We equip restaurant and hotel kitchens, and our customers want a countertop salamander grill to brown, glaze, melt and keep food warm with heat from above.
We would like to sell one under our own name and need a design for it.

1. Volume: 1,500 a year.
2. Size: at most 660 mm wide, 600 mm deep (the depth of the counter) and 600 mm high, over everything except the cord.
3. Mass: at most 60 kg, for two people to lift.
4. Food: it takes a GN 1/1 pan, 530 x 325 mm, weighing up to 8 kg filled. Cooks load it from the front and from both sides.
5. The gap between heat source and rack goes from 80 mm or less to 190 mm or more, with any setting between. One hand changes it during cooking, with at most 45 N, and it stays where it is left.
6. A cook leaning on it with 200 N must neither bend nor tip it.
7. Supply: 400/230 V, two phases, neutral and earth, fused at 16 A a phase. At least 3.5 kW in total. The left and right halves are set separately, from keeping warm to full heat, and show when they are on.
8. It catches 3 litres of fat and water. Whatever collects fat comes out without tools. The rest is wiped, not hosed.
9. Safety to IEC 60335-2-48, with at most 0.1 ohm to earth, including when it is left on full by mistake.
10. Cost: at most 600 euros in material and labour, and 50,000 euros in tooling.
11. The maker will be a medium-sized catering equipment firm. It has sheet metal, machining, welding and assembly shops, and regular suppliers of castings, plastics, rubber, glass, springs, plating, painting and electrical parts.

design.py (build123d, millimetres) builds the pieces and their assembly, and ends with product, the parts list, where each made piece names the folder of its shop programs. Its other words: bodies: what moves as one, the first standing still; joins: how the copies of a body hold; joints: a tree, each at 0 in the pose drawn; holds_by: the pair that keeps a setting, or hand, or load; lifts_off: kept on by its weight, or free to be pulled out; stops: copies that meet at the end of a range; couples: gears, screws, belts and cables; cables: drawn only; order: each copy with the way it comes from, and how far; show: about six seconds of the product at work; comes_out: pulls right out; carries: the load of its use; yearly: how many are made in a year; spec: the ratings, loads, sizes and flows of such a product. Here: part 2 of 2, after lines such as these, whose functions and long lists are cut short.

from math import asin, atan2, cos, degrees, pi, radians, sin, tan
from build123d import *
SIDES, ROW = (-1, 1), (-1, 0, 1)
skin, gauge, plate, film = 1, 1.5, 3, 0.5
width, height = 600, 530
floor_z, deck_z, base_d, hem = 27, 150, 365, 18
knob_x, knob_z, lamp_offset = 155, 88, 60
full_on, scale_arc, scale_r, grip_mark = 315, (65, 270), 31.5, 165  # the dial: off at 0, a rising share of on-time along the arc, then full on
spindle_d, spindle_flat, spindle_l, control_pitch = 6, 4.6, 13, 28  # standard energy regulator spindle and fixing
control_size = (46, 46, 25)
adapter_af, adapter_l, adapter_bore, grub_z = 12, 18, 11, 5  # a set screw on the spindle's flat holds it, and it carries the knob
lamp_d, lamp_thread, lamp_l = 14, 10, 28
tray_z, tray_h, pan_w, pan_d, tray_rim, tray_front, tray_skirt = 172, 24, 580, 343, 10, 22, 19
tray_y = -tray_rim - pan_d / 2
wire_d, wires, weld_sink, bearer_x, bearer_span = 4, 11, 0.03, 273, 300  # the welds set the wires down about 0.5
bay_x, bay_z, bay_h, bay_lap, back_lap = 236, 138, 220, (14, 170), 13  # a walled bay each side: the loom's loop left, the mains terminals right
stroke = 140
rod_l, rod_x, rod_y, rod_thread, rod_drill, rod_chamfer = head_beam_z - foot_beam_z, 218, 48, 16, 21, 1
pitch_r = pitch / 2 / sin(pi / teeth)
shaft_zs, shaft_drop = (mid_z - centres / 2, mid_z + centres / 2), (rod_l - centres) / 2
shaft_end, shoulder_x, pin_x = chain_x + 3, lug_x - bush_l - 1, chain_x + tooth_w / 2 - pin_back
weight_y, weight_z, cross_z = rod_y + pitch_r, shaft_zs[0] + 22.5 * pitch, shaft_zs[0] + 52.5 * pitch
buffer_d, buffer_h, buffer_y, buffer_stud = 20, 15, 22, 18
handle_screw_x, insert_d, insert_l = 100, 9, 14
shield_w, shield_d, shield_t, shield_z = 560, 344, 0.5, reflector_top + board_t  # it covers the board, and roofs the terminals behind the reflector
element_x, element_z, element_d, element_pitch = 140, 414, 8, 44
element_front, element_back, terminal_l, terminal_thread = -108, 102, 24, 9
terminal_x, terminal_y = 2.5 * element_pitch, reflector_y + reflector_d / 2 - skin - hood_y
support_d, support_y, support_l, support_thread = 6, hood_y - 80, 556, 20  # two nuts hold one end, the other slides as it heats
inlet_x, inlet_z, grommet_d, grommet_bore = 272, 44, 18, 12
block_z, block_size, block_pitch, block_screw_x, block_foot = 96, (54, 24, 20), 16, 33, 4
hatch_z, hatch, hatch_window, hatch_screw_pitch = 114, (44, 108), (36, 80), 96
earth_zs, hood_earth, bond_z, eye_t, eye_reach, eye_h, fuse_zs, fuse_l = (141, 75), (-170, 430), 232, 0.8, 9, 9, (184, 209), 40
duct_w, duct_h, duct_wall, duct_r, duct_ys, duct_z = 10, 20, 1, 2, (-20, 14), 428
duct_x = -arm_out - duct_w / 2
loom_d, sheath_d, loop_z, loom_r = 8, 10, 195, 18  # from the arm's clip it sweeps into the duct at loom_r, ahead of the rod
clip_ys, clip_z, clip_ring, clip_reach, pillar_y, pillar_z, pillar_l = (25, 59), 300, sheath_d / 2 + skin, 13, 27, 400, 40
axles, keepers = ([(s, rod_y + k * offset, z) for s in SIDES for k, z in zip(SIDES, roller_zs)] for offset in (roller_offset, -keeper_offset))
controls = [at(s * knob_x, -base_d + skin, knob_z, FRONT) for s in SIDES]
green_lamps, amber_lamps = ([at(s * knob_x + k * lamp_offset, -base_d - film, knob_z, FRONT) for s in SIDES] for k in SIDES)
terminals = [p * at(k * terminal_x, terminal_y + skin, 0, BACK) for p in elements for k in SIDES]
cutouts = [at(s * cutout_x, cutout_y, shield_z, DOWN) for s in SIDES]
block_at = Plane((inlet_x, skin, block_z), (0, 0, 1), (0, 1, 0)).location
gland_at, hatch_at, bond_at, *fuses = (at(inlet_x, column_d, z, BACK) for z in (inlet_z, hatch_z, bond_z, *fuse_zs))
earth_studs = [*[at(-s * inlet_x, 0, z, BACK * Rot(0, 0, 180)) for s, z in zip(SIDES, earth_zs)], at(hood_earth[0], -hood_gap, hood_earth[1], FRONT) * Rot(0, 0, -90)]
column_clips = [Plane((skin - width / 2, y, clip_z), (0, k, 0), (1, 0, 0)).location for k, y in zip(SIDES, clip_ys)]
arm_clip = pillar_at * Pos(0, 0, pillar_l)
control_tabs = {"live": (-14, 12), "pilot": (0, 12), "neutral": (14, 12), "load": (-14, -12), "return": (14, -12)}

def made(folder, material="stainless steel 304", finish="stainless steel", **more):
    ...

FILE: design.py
def unit(name, material, finish, grams, *threads):
    """A bought part; a thread is male or not, diameter, pitch, from, to."""
    ends = lambda v: list(v) if isinstance(v, tuple) else [0, 0, v]
    return {"bought": name, "material": material, "finish": finish, "grams": grams,
            "threads": [{"male": male, "d": d, "pitch": p, "from": ends(a), "to": ends(b)} for male, d, p, a, b in threads]}

def n(piece, *numbers):
    """Copies by name: one number gives as many, two give from and to."""
    first, last = numbers if len(numbers) == 2 else (1, *numbers)
    return [f"{piece}-{k}" for k in range(first, last + 1)]

def put(names, way=None, travel=40):
    names = [names] if isinstance(names, str) else names
    return {"put": names, "from": list(way), "travel": travel} if way else {"put": names}


def group(name, *steps):
    return {"group": name, "steps": list(steps)}


LEFT, RIGHT, FORE, AFT, ABOVE, BELOW = (-1, 0, 0), (1, 0, 0), (0, -1, 0), (0, 1, 0), (0, 0, 1), (0, 0, -1)
ACROSS = {-1: LEFT, 1: RIGHT}
ZONES = ((1, -1), (2, 1))
EARTH_SET = ("Earth washer", "Earth lug", "Earth nut")


def point(place, x, y, z):
    return list((place * Pos(x, y, z)).position)


def lead(colour, *through, d=2.6):
    return {"d": d, "finish": colour, "through": [[body, list(spot), list(way)] for body, spot, way in through]}


def frame(*spots):
    return [("frame", spot, way) for spot, way in spots]


def inlet(s, way, dx=0, dz=0):
    """The way through a grommet between column and base."""
    return frame(*[((s * inlet_x + dx, y, inlet_z + dz), way) for y in (-20, 8)[::way[1]]])


# The loom rises in the left bay's corner, hangs in its loop and rises to the arm. The loop's foot sinks half the stroke, but is drawn fixed
riser, anchor, rider = (point(p, clip_reach, 0, clip_ring)[:2] for p in (*column_clips, arm_clip))
bow, across = (anchor[1] - riser[1]) / 2, (rider[0] - anchor[0], rider[1] - anchor[1], 0)
loop = [*frame(((*riser, 100), ABOVE), ((*riser, clip_z + 6), ABOVE), ((riser[0], riser[1] + bow, clip_z + 6 + bow), AFT), ((*anchor, clip_z + 6), BELOW),
               ((*anchor, loop_z + 35), BELOW), (((anchor[0] + rider[0]) / 2, (anchor[1] + rider[1]) / 2, loop_z), across), ((*rider, loop_z + 35), ABOVE)),
        ("hood", (*rider, pillar_z - 6), ABOVE), ("hood", (*rider, pillar_z + 6), ABOVE)]
into_hood = [("hood", (-247, 23, duct_z - 5), (2, 3, 2)), ("hood", (duct_x - loom_r, duct_ys[1] + loom_r, duct_z), RIGHT),
             ("hood", (duct_x, duct_ys[1], duct_z), FORE), ("hood", (duct_x, duct_ys[0] - 2, duct_z), FORE)]


def loom(k):
    """Core k of the five in the sleeve."""
    u, v = 1.8 * cos(2 * pi * k / 5), 1.8 * sin(2 * pi * k / 5)
    return [(body, (x + u, y + v, z + v), way) for body, (x, y, z), way in loop + into_hood]


def pole(k, side):
    """Pole k of the terminal block (L1, L2, N): the cord comes in on the right, the leads leave on the left."""
    return point(block_at, (k - 1) * block_pitch, side * block_size[1] / 2, block_size[2] / 2)


def zone_wiring(k, s):
    """Block, fuse, regulator, cut-out, element, regulator, neutral. The leads are fine nickel strand in silicone-impregnated glass braid, for 300 C."""
    tab = lambda name, way: ("frame", point(controls[k], *control_tabs[name], -control_size[2] - 8), way)
    lamp_tab = lambda lamps, i: ("frame", point(lamps[k], 2.5 * i, 0, -lamp_l - 7), FORE)
    stud = lambda i: ("hood", point(terminals[2 * k + (i * s > 0)], 0, 0, terminal_l - skin), FORE)
    limit = lambda i, way: ("hood", point(cutouts[k], -6 * i * s, 0, 24), way)
    fuse = lambda i, way: ("frame", point(fuses[k], 3.5 * i, 0, -fuse_l - 8), way)
    beside_block = lambda y, z, way: ("frame", (bay_x + 10, y, z), way)
    to_hood = lambda name, i: [tab(name, AFT), *frame(((s * knob_x, -200 + 5 * i, 60), AFT)), *inlet(-1, AFT, 2 * s, 2 * i), *loom(2 * k + (i > 0))]
    under_shield = [("hood", (x, -16, shield_z - 7), RIGHT) for x in (-185, 50)] if s > 0 else []
    return [
        lead("brown silicone", ("frame", pole(k, -1), LEFT), beside_block(16 + 5 * k, 150, ABOVE), fuse(-1, AFT)),
        lead("brown silicone", fuse(1, FORE), beside_block(32 + 5 * k, 150, BELOW), beside_block(32 + 5 * k, 70, BELOW), *inlet(1, FORE, 2 * s, 2), tab("live", FORE)),
        lead("blue silicone", ("frame", pole(2, -1), LEFT), beside_block(24 + 4 * k, 70, BELOW), *inlet(1, FORE, 2 * s, -2), tab("neutral", FORE)),
        lead("brown silicone", tab("pilot", AFT), lamp_tab(green_lamps, 1), d=2), lead("blue silicone", tab("neutral", AFT), lamp_tab(green_lamps, -1), d=2),
        lead("brown silicone", tab("load", AFT), lamp_tab(amber_lamps, 1), d=2), lead("blue silicone", tab("return", AFT), lamp_tab(amber_lamps, -1), d=2),
        lead("brown silicone", *to_hood("load", -1), *under_shield, limit(1, ABOVE)),
        lead("brown silicone", limit(-1, BELOW), stud(-1)),
        lead("blue silicone", *to_hood("return", 1), *under_shield, ("hood", (s * 232, -18, element_z + 4), ACROSS[s]), stud(1)),
    ]


cord_end, earth_lugs = (inlet_x, 60, inlet_z), [point(p, 0, eye_reach, skin + 1 + eye_h) for p in earth_studs]
cables = [
    # Cord H07RN-F 4G1.5, for fixed connection to two phases, neutral and earth
    lead("black rubber", *frame(((150, 190, 5), RIGHT), ((330, 180, 60), (1, 0, 0.3)), ((378, 150, 76), FORE), ((330, 135, 66), (-1, 0, -0.2)),
                                ((293, 150, inlet_z + 4), LEFT), ((inlet_x, 118, inlet_z), FORE), (cord_end, FORE)), d=10),
    *[lead(colour, *frame((cord_end, FORE), ((inlet_x + 21, 30 + 4 * k, 70), ABOVE), (pole(k, 1), LEFT)))
      for k, colour in enumerate(("brown rubber", "black rubber", "blue rubber"))],
    lead("green rubber", *frame((cord_end, FORE), ((inlet_x + 18, 48, 110), ABOVE), (earth_lugs[0], FORE))),
    lead("green silicone", ("frame", earth_lugs[1], AFT), *loom(4), ("hood", (-185, -32, duct_z), RIGHT), ("hood", earth_lugs[2], AFT)),
    *[c for k, s in enumerate(SIDES) for c in zone_wiring(k, s)],
    lead("white silicone", *loop, *into_hood, d=loom_d),  # glass sleeve
    lead("stainless steel", *loop, d=sheath_d),  # cable protection spring
]


def beam_steps(k, way, inside):
    steps = [put(f"Beam-{k}"), put(n("Beam nut", 6 * k - 5, 6 * k - 3), AFT, 10), put(n("Beam nut", 6 * k - 2, 6 * k), FORE, 10),
             put(f"Shaft-{k}", RIGHT, 2 * shaft_end)]
    for i, s in zip((2 * k - 1, 2 * k), SIDES):
        steps += [put(f"Bush-{i}", ACROSS[s]), put(f"Sprocket-{i}", ACROSS[s]), put(f"Spring pin-{i}", FORE),
                  put(f"Buffer-{i}", way), put(f"Buffer nut-{i}", inside)]
    return steps


def roller_steps(k, s):
    return [group(f"roller {k}", put(f"Roller-{k}"), put([f"Bearing inner ring-{k}", f"Bearing outer ring-{k}"], ACROSS[s]),
                  put(f"Axle screw-{k}", ACROSS[s]), put(f"Spacer-{k}", ACROSS[-s])),
            put(f"@roller {k}", ACROSS[s]), put(f"Axle nut-{k}", ACROSS[-s], 15)]


runners = ["Left tray runner-1", "Right tray runner-1"]
order = [
    group("foot beam", *beam_steps(1, ABOVE, BELOW)), put("@foot beam"),
    put(n("Guide rod", 4), ABOVE),
    group("weight", put("Counterweight-1"), put(n("Weight bush", 2), BELOW), put(n("Weight bush", 3, 4), ABOVE),
          put(n("Chain anchor", 3, 6), AFT), put(n("Anchor screw", 5, 12), AFT)),
    put("@weight", ABOVE, 400), put(n("Rod screw", 4), BELOW),
    *[put(f"{piece}-{k}", ACROSS[s], 60) for k, s in ZONES for piece in ("Brake pad", "Brake spring", "Brake screw")],
    group("carriage", put("Cross plate-1"), *[put(f"Arm-{k}", ACROSS[s]) for k, s in ZONES], put("Loom duct-1", LEFT),
          put(n("Anchor nut", 4), FORE), put(n("Chain anchor", 2), AFT), put(n("Anchor screw", 4), AFT),
          *[step for k, (s, y, z) in enumerate(axles, 1) for step in roller_steps(k, s)],
          put("Clip pillar-1", LEFT), put("Clip screw-2", RIGHT, 20), put("Cable clip-1", LEFT), put("Clip screw-1", LEFT)),
    put("@carriage", ABOVE, 320),
    group("head beam", *beam_steps(2, BELOW, ABOVE)), put("@head beam", ABOVE, 60), put(n("Rod screw", 5, 8), ABOVE),
    # The keepers are set with the carriage on its rods
    *[step for k, (s, y, z) in enumerate(keepers, 1)
      for step in (put(f"Keeper-{k}", ACROSS[s]), put(f"Axle screw-{k + 4}", ACROSS[s]), put(f"Axle nut-{k + 4}", ACROSS[-s], 15))],
    {"put": n("Chain", 2), "in_place": "threaded"},
    group("housing",
          group("column", put("Column-1"), put(n("Clip stud", 2), LEFT), put(n("Earth stud", 2) + n("Block stud", 2), FORE),
                put(["Equipotential stud-1", *n("Edge nut", 6)], FORE, 15), *[put(f"Bay wall-{k}", ACROSS[-s], 80) for k, s in ZONES]),
          put("@column"),
          group("base", put("Base-1"), *[{"put": n("Base nut", 3 * k - 2, 3 * k), "path": [[0, 0, 5], [-30 * s, 0, 0], [0, 0, -30]]} for k, s in ZONES],
                *[step for k in (1, 2) for step in (group(f"guide {k}", put(f"Tray guide-{k}"), put(f"Tray stop pin-{k}", ABOVE)), put(f"@guide {k}", ABOVE))]),
          put("@base", FORE, 60),
          put(n("Grommet", 2), FORE), {"put": ["Terminal block-1"], "path": [[0, 30, 0], [0, 0, hatch_z - block_z], [0, 70, 0]]},
          {"put": ["Block nut-1"], "path": [[0, 30, 0], [0, 0, -60]]}, put("Block nut-2", AFT, 100),
          *[put(n(piece, 2), AFT, 100) for piece in EARTH_SET], put(n("Cable clip", 2, 3), RIGHT), put(n("Clip nut", 2), RIGHT),
          put("Cable gland-1", AFT), put("Gland nut-1", FORE, 15), put(n("Fuse holder", 2), AFT, 60), put(n("Fuse nut", 2), FORE, 50), put("Equipotential nut-1", AFT),
          put("Fascia-1", FORE), *[put([f"Energy regulator-{k}", f"Regulator spindle-{k}"], AFT) for k in (1, 2)], put(n("Regulator screw", 4), FORE),
          put(n("Power lamp", 2) + n("Heat lamp", 2), FORE), put(n("Lamp nut", 4), AFT),
          put(n("Knob hub", 2), FORE), put(n("Hub set screw", 2), ABOVE), put(n("Knob", 2), FORE), put(n("Knob washer", 2), FORE), put(n("Knob screw", 2), FORE)),
    put("@housing", FORE, 380), put(n("Column screw", 3), FORE), {"put": n("Column screw", 4, 6), "path": [[0, -30, 0], [0, 0, -40]]},
    group("hood", put("Hood shell-1"), put(n("Cover nut", 4), BELOW), put("Earth stud-3", AFT), put("Handle backer-1", BELOW, 140),
          *[step for k, s in ZONES for step in (group(f"rail {k}", put(f"Hood rail-{k}"), put(n("Rail nut", 2 * k - 1, 2 * k), ABOVE, 10),
                                                      put(n("Arm nut", 2 * k - 1, 2 * k), ACROSS[-s])), put(f"@rail {k}", BELOW, 120))],
          *[put(f"{piece}-3", FORE) for piece in EARTH_SET], put("Warning label-1", FORE),
          group("handle", put("Handle-1"), put(n("Handle insert", 2), AFT)), put("@handle", FORE), put(n("Handle screw", 2), AFT),
          group("heater", put("Reflector-1"), put(n("Lip nut", 4), ABOVE),
                {"put": n("Heating element", 2), "path": [[0, -terminal_l - 0.5, 0], [0, 0, -60]]}, put(n("Element nut", 4), AFT), put("Support nut-1", BELOW),
                put("Support rod-1", RIGHT, support_l + 10), put("Support nut-2", LEFT), put("Insulation board-1", ABOVE), put(n("Reflector sleeve", 4), ABOVE),
                put("Drip shield-1", ABOVE), put(n("Thermal cut-out", 2), BELOW), put(n("Cut-out nut", 2), ABOVE)),
          {"put": ["@heater"], "path": [[0, -14, 0], [0, 0, -90]]}, put(n("Reflector screw", 4), BELOW, 60)),
    put("@hood", FORE, 290), *[put(n("Arm bolt", 2 * k - 1, 2 * k), ACROSS[s], 20) for k, s in ZONES],
    # The hood is wired from below, before its lip frame closes the terminals in
    put("Lip frame-1", BELOW), put(n("Lip screw", 4), BELOW), put("Top cover-1", ABOVE), put(n("Cover screw", 4), ABOVE),
    put(["Back panel-1", "Terminal hatch-1"], AFT), put(n("Back screw", 3) + n("Edge screw", 6), AFT),
    group("bottom", put("Bottom plate-1"), put(n("Foot", 4), BELOW), put(n("Foot washer", 4), BELOW), put(n("Foot screw", 4), BELOW), put(n("Foot nut", 4), ABOVE)),
    put("@bottom", BELOW), put(n("Bottom screw", 6), BELOW), put(n("Back screw", 4, 6), AFT),
    group("tray", put("Tray-1"), put(runners, BELOW)), put("@tray", FORE, 380),
    group("rack", put("Rack frame-1"), put(n("Rack wire", wires), ABOVE), put(n("Rack bearer", 3), BELOW)), put("@rack", ABOVE),
]

STEEL, ZINC, GALVANISED = "mild steel S235", "zinc steel", "galvanised steel DX51D"
CLINCHING = "hardened stainless steel A286"  # the grade of clinch nuts and studs that is sold for 304 sheet
REGULATOR = "energy regulator 230 V 13 A, two-pole, with off and full-on positions and pilot contact"
LAMP_THREAD = (True, lamp_thread, 0.75, 0, -12)
# The anchor, rod, brake, arm, clip, knob and handle screws go in with thread lock
fasteners = {
    "ISO7380 M5x10": ("Column screw", "Back screw", "Anchor screw", "Clip screw", "Bottom screw"), "ISO7380 M5x20": ("Reflector screw",),
    "ISO7380 M4x6": ("Regulator screw", "Cover screw", "Lip screw", "Edge screw"), "ISO7045 M4x8": ("Knob screw",), "ISO7089 M4": ("Knob washer",),
    "ISO4017 M8x16": ("Rod screw",), "ISO4017 M8x20": ("Foot screw",), "ISO4017 M6x16": ("Arm bolt", "Handle screw"),
    "ISO4762 M8x30": ("Axle screw",), "ISO4026 M12x16": ("Brake screw",), "ISO4026 M4x4": ("Hub set screw",), "ISO7040 M8": ("Axle nut", "Foot nut"),
    "ISO4032 M6": ("Support nut",), "ISO4032 M5": ("Earth nut", "Clip nut", "Equipotential nut"), "ISO4032 M4": ("Cut-out nut", "Block nut"),
    "ISO4035 M12x1": ("Element nut", "Fuse nut"), "ISO4035 M10x0.75": ("Lamp nut",),
    "CLINCH M4": ("Cover nut", "Lip nut", "Edge nut"), "CLINCH M5": ("Rail nut", "Beam nut", "Anchor nut", "Base nut"), "CLINCH M6": ("Arm nut",),
    "STUD M4x6": ("Tray stop pin",), "STUD M4x10": ("Block stud",), "STUD M5x10": ("Clip stud", "Earth stud", "Equipotential stud"),
}
hood_counts = {"Arm": 2, "Cross plate": 1, "Chain anchor": 2, "Anchor screw": 4, "Anchor nut": 4, "Spacer": 4, "Bearing inner ring": 4, "Keeper": 4,
               "Axle screw": 8, "Axle nut": 8, "Loom duct": 1, "Clip pillar": 1, "Cable clip": 1, "Clip screw": 2, "Arm bolt": 4, "Arm nut": 4,
               "Hood shell": 1, "Lip frame": 1, "Lip screw": 4, "Lip nut": 4, "Top cover": 1, "Cover screw": 4, "Cover nut": 4, "Hood rail": 2, "Rail nut": 4,
               "Warning label": 1, "Handle": 1, "Handle insert": 2, "Handle backer": 1, "Handle screw": 2, "Reflector": 1, "Reflector screw": 4,
               "Reflector sleeve": 4, "Insulation board": 1, "Drip shield": 1, "Heating element": 2, "Element nut": 4, "Support rod": 1, "Support nut": 2,
               "Thermal cut-out": 2, "Cut-out nut": 2}
wire_rods = ["Rack frame-1", *n("Rack bearer", 3)]
chain_travel = radians(pitch_r)  # mm a degree of the shafts

product = {
    "name": "Electric salamander grill with lifting hood",
    "yearly": 1500,
    "pieces": {
        "Base": made("base"), "Bottom plate": made("bottom_plate", GALVANISED, ZINC), "Fascia": made("fascia", "PC", "#0a2240 plastic"),
        "Foot": made("foot", "rubber NBR", "#2c3238 rubber"), "Knob": made("knob", "PA6-GF30", "#3c3e44 plastic"),
        "Tray guide": made("guide"), "Tray": made("tray"), "Left tray runner": made("left_runner"), "Right tray runner": made("right_runner"),
        "Rack frame": made("rack_frame", STEEL, "chrome"), "Rack bearer": made("rack_bearer", STEEL, "chrome"), "Rack wire": made("rack_wire", STEEL, "chrome"),
        "Column": made("column"), "Bay wall": made("bay_wall"), "Terminal hatch": made("hatch"), "Back panel": made("back_panel"), "Beam": made("beam", STEEL, ZINC),
        "Guide rod": made("rod", "steel C45", "chrome", threads=[{"male": False, "d": 8, "pitch": 1.25, "from": [0, 0, s * rod_l / 2], "to": [0, 0, s * (rod_l / 2 - rod_thread)]} for s in SIDES]),
        "Shaft": made("shaft", "steel C45", "blackened steel"),
        "Chain anchor": made("anchor", STEEL, ZINC), "Counterweight": made("weight", STEEL, "dark grey paint"),
        "Arm": made("arm", STEEL, ZINC), "Cross plate": made("cross_plate", STEEL, ZINC), "Loom duct": made("duct", STEEL, ZINC),
        "Roller": made("roller", "free-cutting steel 11SMnPb30", ZINC), "Spacer": made("spacer", STEEL, ZINC),
        "Brake pad": made("brake_pad", "phenolic laminate", "brown plastic"), "Brake spring": made("brake_spring"),
        "Hood shell": made("shell"), "Lip frame": made("lip_frame"), "Top cover": made("cover"), "Hood rail": made("rail"), "Reflector": made("reflector"),
        "Drip shield": made("shield"), "Support rod": made("support_rod"), "Handle": made("handle", "bakelite", "#0e1a22 plastic"), "Handle backer": made("backer"),
        "Warning label": made("label", "PET", "#e3c23a plastic"),
        "Chain": unit("roller chain ISO 606 04B, upper and lower length with connecting links", "steel", "blackened steel", 110),
        "Sprocket": unit("hub sprocket ISO 606 04B, 18 teeth, bore 10 H8, cross-drilled 3", "steel", "blackened steel", 40),
        "Weight bush": unit("flanged dry polymer bush 16 x 20 x 16", "acetal (POM)", "dark grey plastic", 3),
        "Keeper": unit("bronze bush 8 x 14 x 16", "phosphor bronze", "bronze", 14),
        "Bush": unit("flanged sintered bronze bush 10 x 14 x 10", "sintered bronze", "bronze", 6),
        "Spring pin": unit("spring pin ISO 8752 3x20", "spring steel", "blackened steel", 1),
        "Buffer": unit("rubber-metal buffer 20 x 15, steel face, M6 x 18 stud", "rubber", "black rubber", 16, (True, 6, 1, 0, -buffer_stud)),
        "Buffer nut": unit("all-metal lock nut DIN 980 V M6", "stainless steel", "stainless steel", 2.5, (False, 6, 1, 0, 6)),
        "Reflector sleeve": unit("spacer sleeve 10 x 5.3 x 12", "stainless steel", "stainless steel", 5),
        "Heating element": unit("tubular heating element 230 V 2000 W", "stainless steel", "blackened steel", 420,
                                *[(True, 12, 1, (x, terminal_y, 0), (x, terminal_y + terminal_thread, 0)) for x in (-terminal_x, terminal_x)]),
        "Insulation board": unit("calcium silicate insulation board 1000 C, 12 mm, cut to size", "ceramic", "white", 600),
        "Energy regulator": unit(REGULATOR, "bakelite", "black plastic", 60, *[(False, 4, 0.7, (x, 0, 0), (x, 0, -8)) for x in (-control_pitch / 2, control_pitch / 2)]),
        "Regulator spindle": unit(REGULATOR, "brass", "brass", 5),
        "Knob hub": unit("brass hexagon shaft hub 12 x 18, bore 6, tapped M4 in end and side", "brass", "brass", 15,
                         (False, 4, 0.7, adapter_l, adapter_bore), (False, 4, 0.7, (0, adapter_af / 2, grub_z), (0, spindle_d / 2, grub_z))),
        "Thermal cut-out": unit("ceramic bimetal thermal cut-out 250 C, manual reset, 250 V 16 A, M4 stud", "ceramic", "white", 10, (True, 4, 0.7, 0, -6)),
        "Power lamp": unit("neon indicator lamp 230 V 0.3 W, green", "PC", "#3fa865 plastic", 5, LAMP_THREAD),
        "Heat lamp": unit("neon indicator lamp 230 V 0.3 W, amber", "PC", "#e8962e plastic", 5, LAMP_THREAD),
        "Fuse holder": unit("panel fuse holder 6.3 x 32, 250 V 20 A, with ceramic fuse T 12.5 A", "bakelite", "black plastic", 12, (True, 12, 1, 0, -12)),
        "Earth lug": unit("nickel ring terminal M5 for 1.5 mm2, bent 90 deg", "nickel", "chrome", 1),
        "Clip pillar": unit("hexagon spacer M5 x 40, tapped through", "steel", ZINC, 11, (False, 5, 0.8, 0, pillar_l)),
        "Terminal block": unit("ceramic terminal block, 3 poles, 450 V 30 A", "ceramic", "white", 70),
        "Cable gland": unit("cable gland M20 with strain relief", "PA6", "black plastic", 10, (True, 20, 1.5, 0, -9)),
        "Gland nut": unit("gland lock nut M20", "PA6", "black plastic", 2, (False, 20, 1.5, 0, 5)),
        "Grommet": unit("slit silicone grommet 18 x 12", "silicone", "black rubber", 2),
        "Cable clip": unit("stainless P-clip 10", "stainless steel", "stainless steel", 3),
        "Handle insert": unit("brass moulded-in insert DIN 16903 M6, knurled", "brass", "brass", 4, (False, 6, 1, 0, 1 - insert_l)),
        "Earth washer": unit("toothed washer DIN 6798 M5", "stainless steel", "stainless steel", 0.3),
        "Foot washer": unit("washer ISO 7093 M8", "stainless steel", "stainless steel", 6),
        **{piece: {"bought": size, "material": CLINCHING if size.startswith(("CLINCH", "STUD")) else "stainless steel", "finish": "stainless steel"}
           for size, names in fasteners.items() for piece in names},
        "Bearing inner ring": {"bought": "BEARING 608"}, "Bearing outer ring": {"bought": "BEARING 608"},
    },
    "bodies": {
        "frame": [],
        "hood": [*[c for piece, count in hood_counts.items() for c in n(piece, count)], "Earth stud-3", *[f"{piece}-3" for piece in EARTH_SET]],
        "weight": ["Counterweight-1", *n("Chain anchor", 3, 6), *n("Anchor screw", 5, 12), *n("Weight bush", 4),
                   *[c for piece in ("Brake pad", "Brake spring", "Brake screw") for c in n(piece, 2)]],
        **{f"{name} shaft": [f"Shaft-{k}", *n("Sprocket", 2 * k - 1, 2 * k), *n("Spring pin", 2 * k - 1, 2 * k)] for k, name in ((1, "lower"), (2, "upper"))},
        **{f"roller {k}": [f"Roller-{k}", f"Bearing outer ring-{k}"] for k in range(1, 5)},
        **{f"knob {k}": [f"{piece}-{k}" for piece in ("Knob", "Regulator spindle", "Knob hub", "Hub set screw", "Knob washer", "Knob screw")] for k in (1, 2)},
        "tray": ["Tray-1", *runners, *wire_rods, *n("Rack wire", wires)],  # the rack only stands in the tray and lifts out
    },
    "joins": [
        ["Base-1", "Column-1", "weld"],  # one tight TIG seam fills the groove between deck and column from side to side, and is dressed; its bead is left off
        # Spot welds in the sheet, resistance welds in the rack, fillet welds in the carriage; the films are self-adhesive
        *[[c, "Base-1", "weld"] for c in n("Tray guide", 2)], *[[c, "Tray-1", "weld"] for c in runners], *[[c, "Column-1", "weld"] for c in n("Bay wall", 2)],
        ["Handle backer-1", "Hood shell-1", "weld"], *[[c, wall, "weld"] for c in n("Hood rail", 2) for wall in ("Handle backer-1", "Hood shell-1")],
        *[[c, rod, "weld"] for c in n("Rack wire", wires) for rod in wire_rods],
        *[[c, "Cross plate-1", "weld"] for c in [*n("Arm", 2), "Loom duct-1"]], ["Loom duct-1", "Arm-1", "weld"],
        *[[c, "Tray-1", "rests"] for c in n("Rack bearer", 3)],
        ["Fascia-1", "Base-1", "glue"], ["Warning label-1", "Hood shell-1", "glue"], *[["Handle-1", c, "overmould"] for c in n("Handle insert", 2)],
        *[[f"Bearing outer ring-{k}", f"Roller-{k}", "press"] for k in range(1, 5)], *[[c, "Counterweight-1", "press"] for c in n("Weight bush", 4)],
        *[[f"Bush-{k}", f"Beam-{(k + 1) // 2}", "press"] for k in range(1, 5)],
        *[[f"Spring pin-{k}", c, "press"] for k in range(1, 5) for c in (f"Sprocket-{k}", f"Shaft-{(k + 1) // 2}")],
        *[[c, "Column-1", "press"] for c in [*n("Edge nut", 6), *n("Clip stud", 2), *n("Earth stud", 2), *n("Block stud", 2), "Equipotential stud-1"]],
        *[[c, "Hood shell-1", "press"] for c in ["Earth stud-3", *n("Cover nut", 4)]], *[[c, "Reflector-1", "press"] for c in n("Lip nut", 4)],
        *[[f"Tray stop pin-{k}", f"Tray guide-{k}", "press"] for k in (1, 2)],
        *[[f"Beam nut-{k}", f"Beam-{(k + 5) // 6}", "press"] for k in range(1, 13)],
        *[[c, "Cross plate-1", "press"] for c in n("Anchor nut", 4)], *[[c, "Base-1", "press"] for c in n("Base nut", 6)],
        *[[f"{piece}-{k}", f"Hood rail-{(k + 1) // 2}", "press"] for piece in ("Rail nut", "Arm nut") for k in range(1, 5)],
    ],

    "joints": [
        {"name": "lift", "type": "slide", "on": "frame", "moves": "hood", "at": [0, rod_y, cross_z], "axis": ABOVE, "range": [-stroke, 0],
         "holds_by": ["Brake pad-1", "Guide rod-3"]},  # through the chains; the second brake drags on the other rod in the same way
        {"name": "weight", "type": "slide", "on": "frame", "moves": "weight", "at": [0, weight_y, weight_z], "axis": ABOVE, "range": [0, stroke]},
        *[{"name": f"{name} shaft", "type": "hinge", "on": "frame", "moves": f"{name} shaft", "at": [0, rod_y, z], "axis": RIGHT}
          for name, z in zip(("lower", "upper"), shaft_zs)],
        *[{"name": f"roller {k}", "type": "hinge", "on": "hood", "moves": f"roller {k}", "at": [s * rod_x, y, z], "axis": RIGHT}
          for k, (s, y, z) in enumerate(axles, 1)],
        *[{"name": f"knob {k}", "type": "hinge", "on": "frame", "moves": f"knob {k}", "at": [s * knob_x, -base_d, knob_z], "axis": FORE,
           "range": [0, full_on], "holds_by": [f"Regulator spindle-{k}", f"Energy regulator-{k}"]} for k, s in ZONES],
        {"name": "tray", "type": "slide", "on": "frame", "moves": "tray", "at": [0, tray_y, deck_z], "axis": FORE, "range": [0, pan_d],
         "comes_out": True, "lifts_off": True},
    ],
    "stops": [{"joint": "lift", "at": 0, "between": ["Arm-1", "Buffer-3"]}, {"joint": "lift", "at": -stroke, "between": ["Arm-1", "Buffer-1"]},
              {"joint": "tray", "at": 0, "between": ["Tray-1", "Column-1"]}],
    "couples": [
        *[{"follows": follows, "drive": drive, "between": [f"{piece}-{k + i}" for piece, i in pair], "belt": f"Chain-{k}", **more}
          for k in (1, 2) for follows, drive, pair, more in (
              ("upper shaft", "lift", (("Sprocket", 2), ("Chain anchor", 0)), {"ratio": -1 / chain_travel}),
              ("lower shaft", "upper shaft", (("Sprocket", 0), ("Sprocket", 2)), {}),
              ("weight", "upper shaft", (("Chain anchor", 2), ("Sprocket", 2)), {"ratio": chain_travel}),
              ("weight", "lower shaft", (("Chain anchor", 4), ("Sprocket", 0)), {"ratio": chain_travel}))],
        # The hood's overhang presses each roller on its rod with about 55 N
        *[{"follows": f"roller {k}", "drive": "lift", "between": [f"Roller-{k}", f"Guide rod-{1 + (s > 0)}"], "friction": True}
          for k, (s, y, z) in enumerate(axles, 1)],
    ],
    "cables": cables,
    "order": order,
    "show": [{"move": {"knob 1": full_on, "knob 2": full_on}, "seconds": 1}, {"light": True, "seconds": 0.5}, {"move": {"lift": -stroke}, "seconds": 1.5},
             {"move": {"lift": 0}, "seconds": 1.5}, {"move": {"tray": 140}, "seconds": 1}, {"move": {"tray": 0}, "seconds": 0.5}],
    "carries": [{"on": n("Rack wire", wires), "newtons": 100}],
    "spec": {"size": [width, 520, height], "volts": 400, "watts": 4000, "hot": {c: 750 for c in n("Heating element", 2)},
             "loads": [{"on": "Handle-1", "newtons": 200, "way": BELOW}]},
}
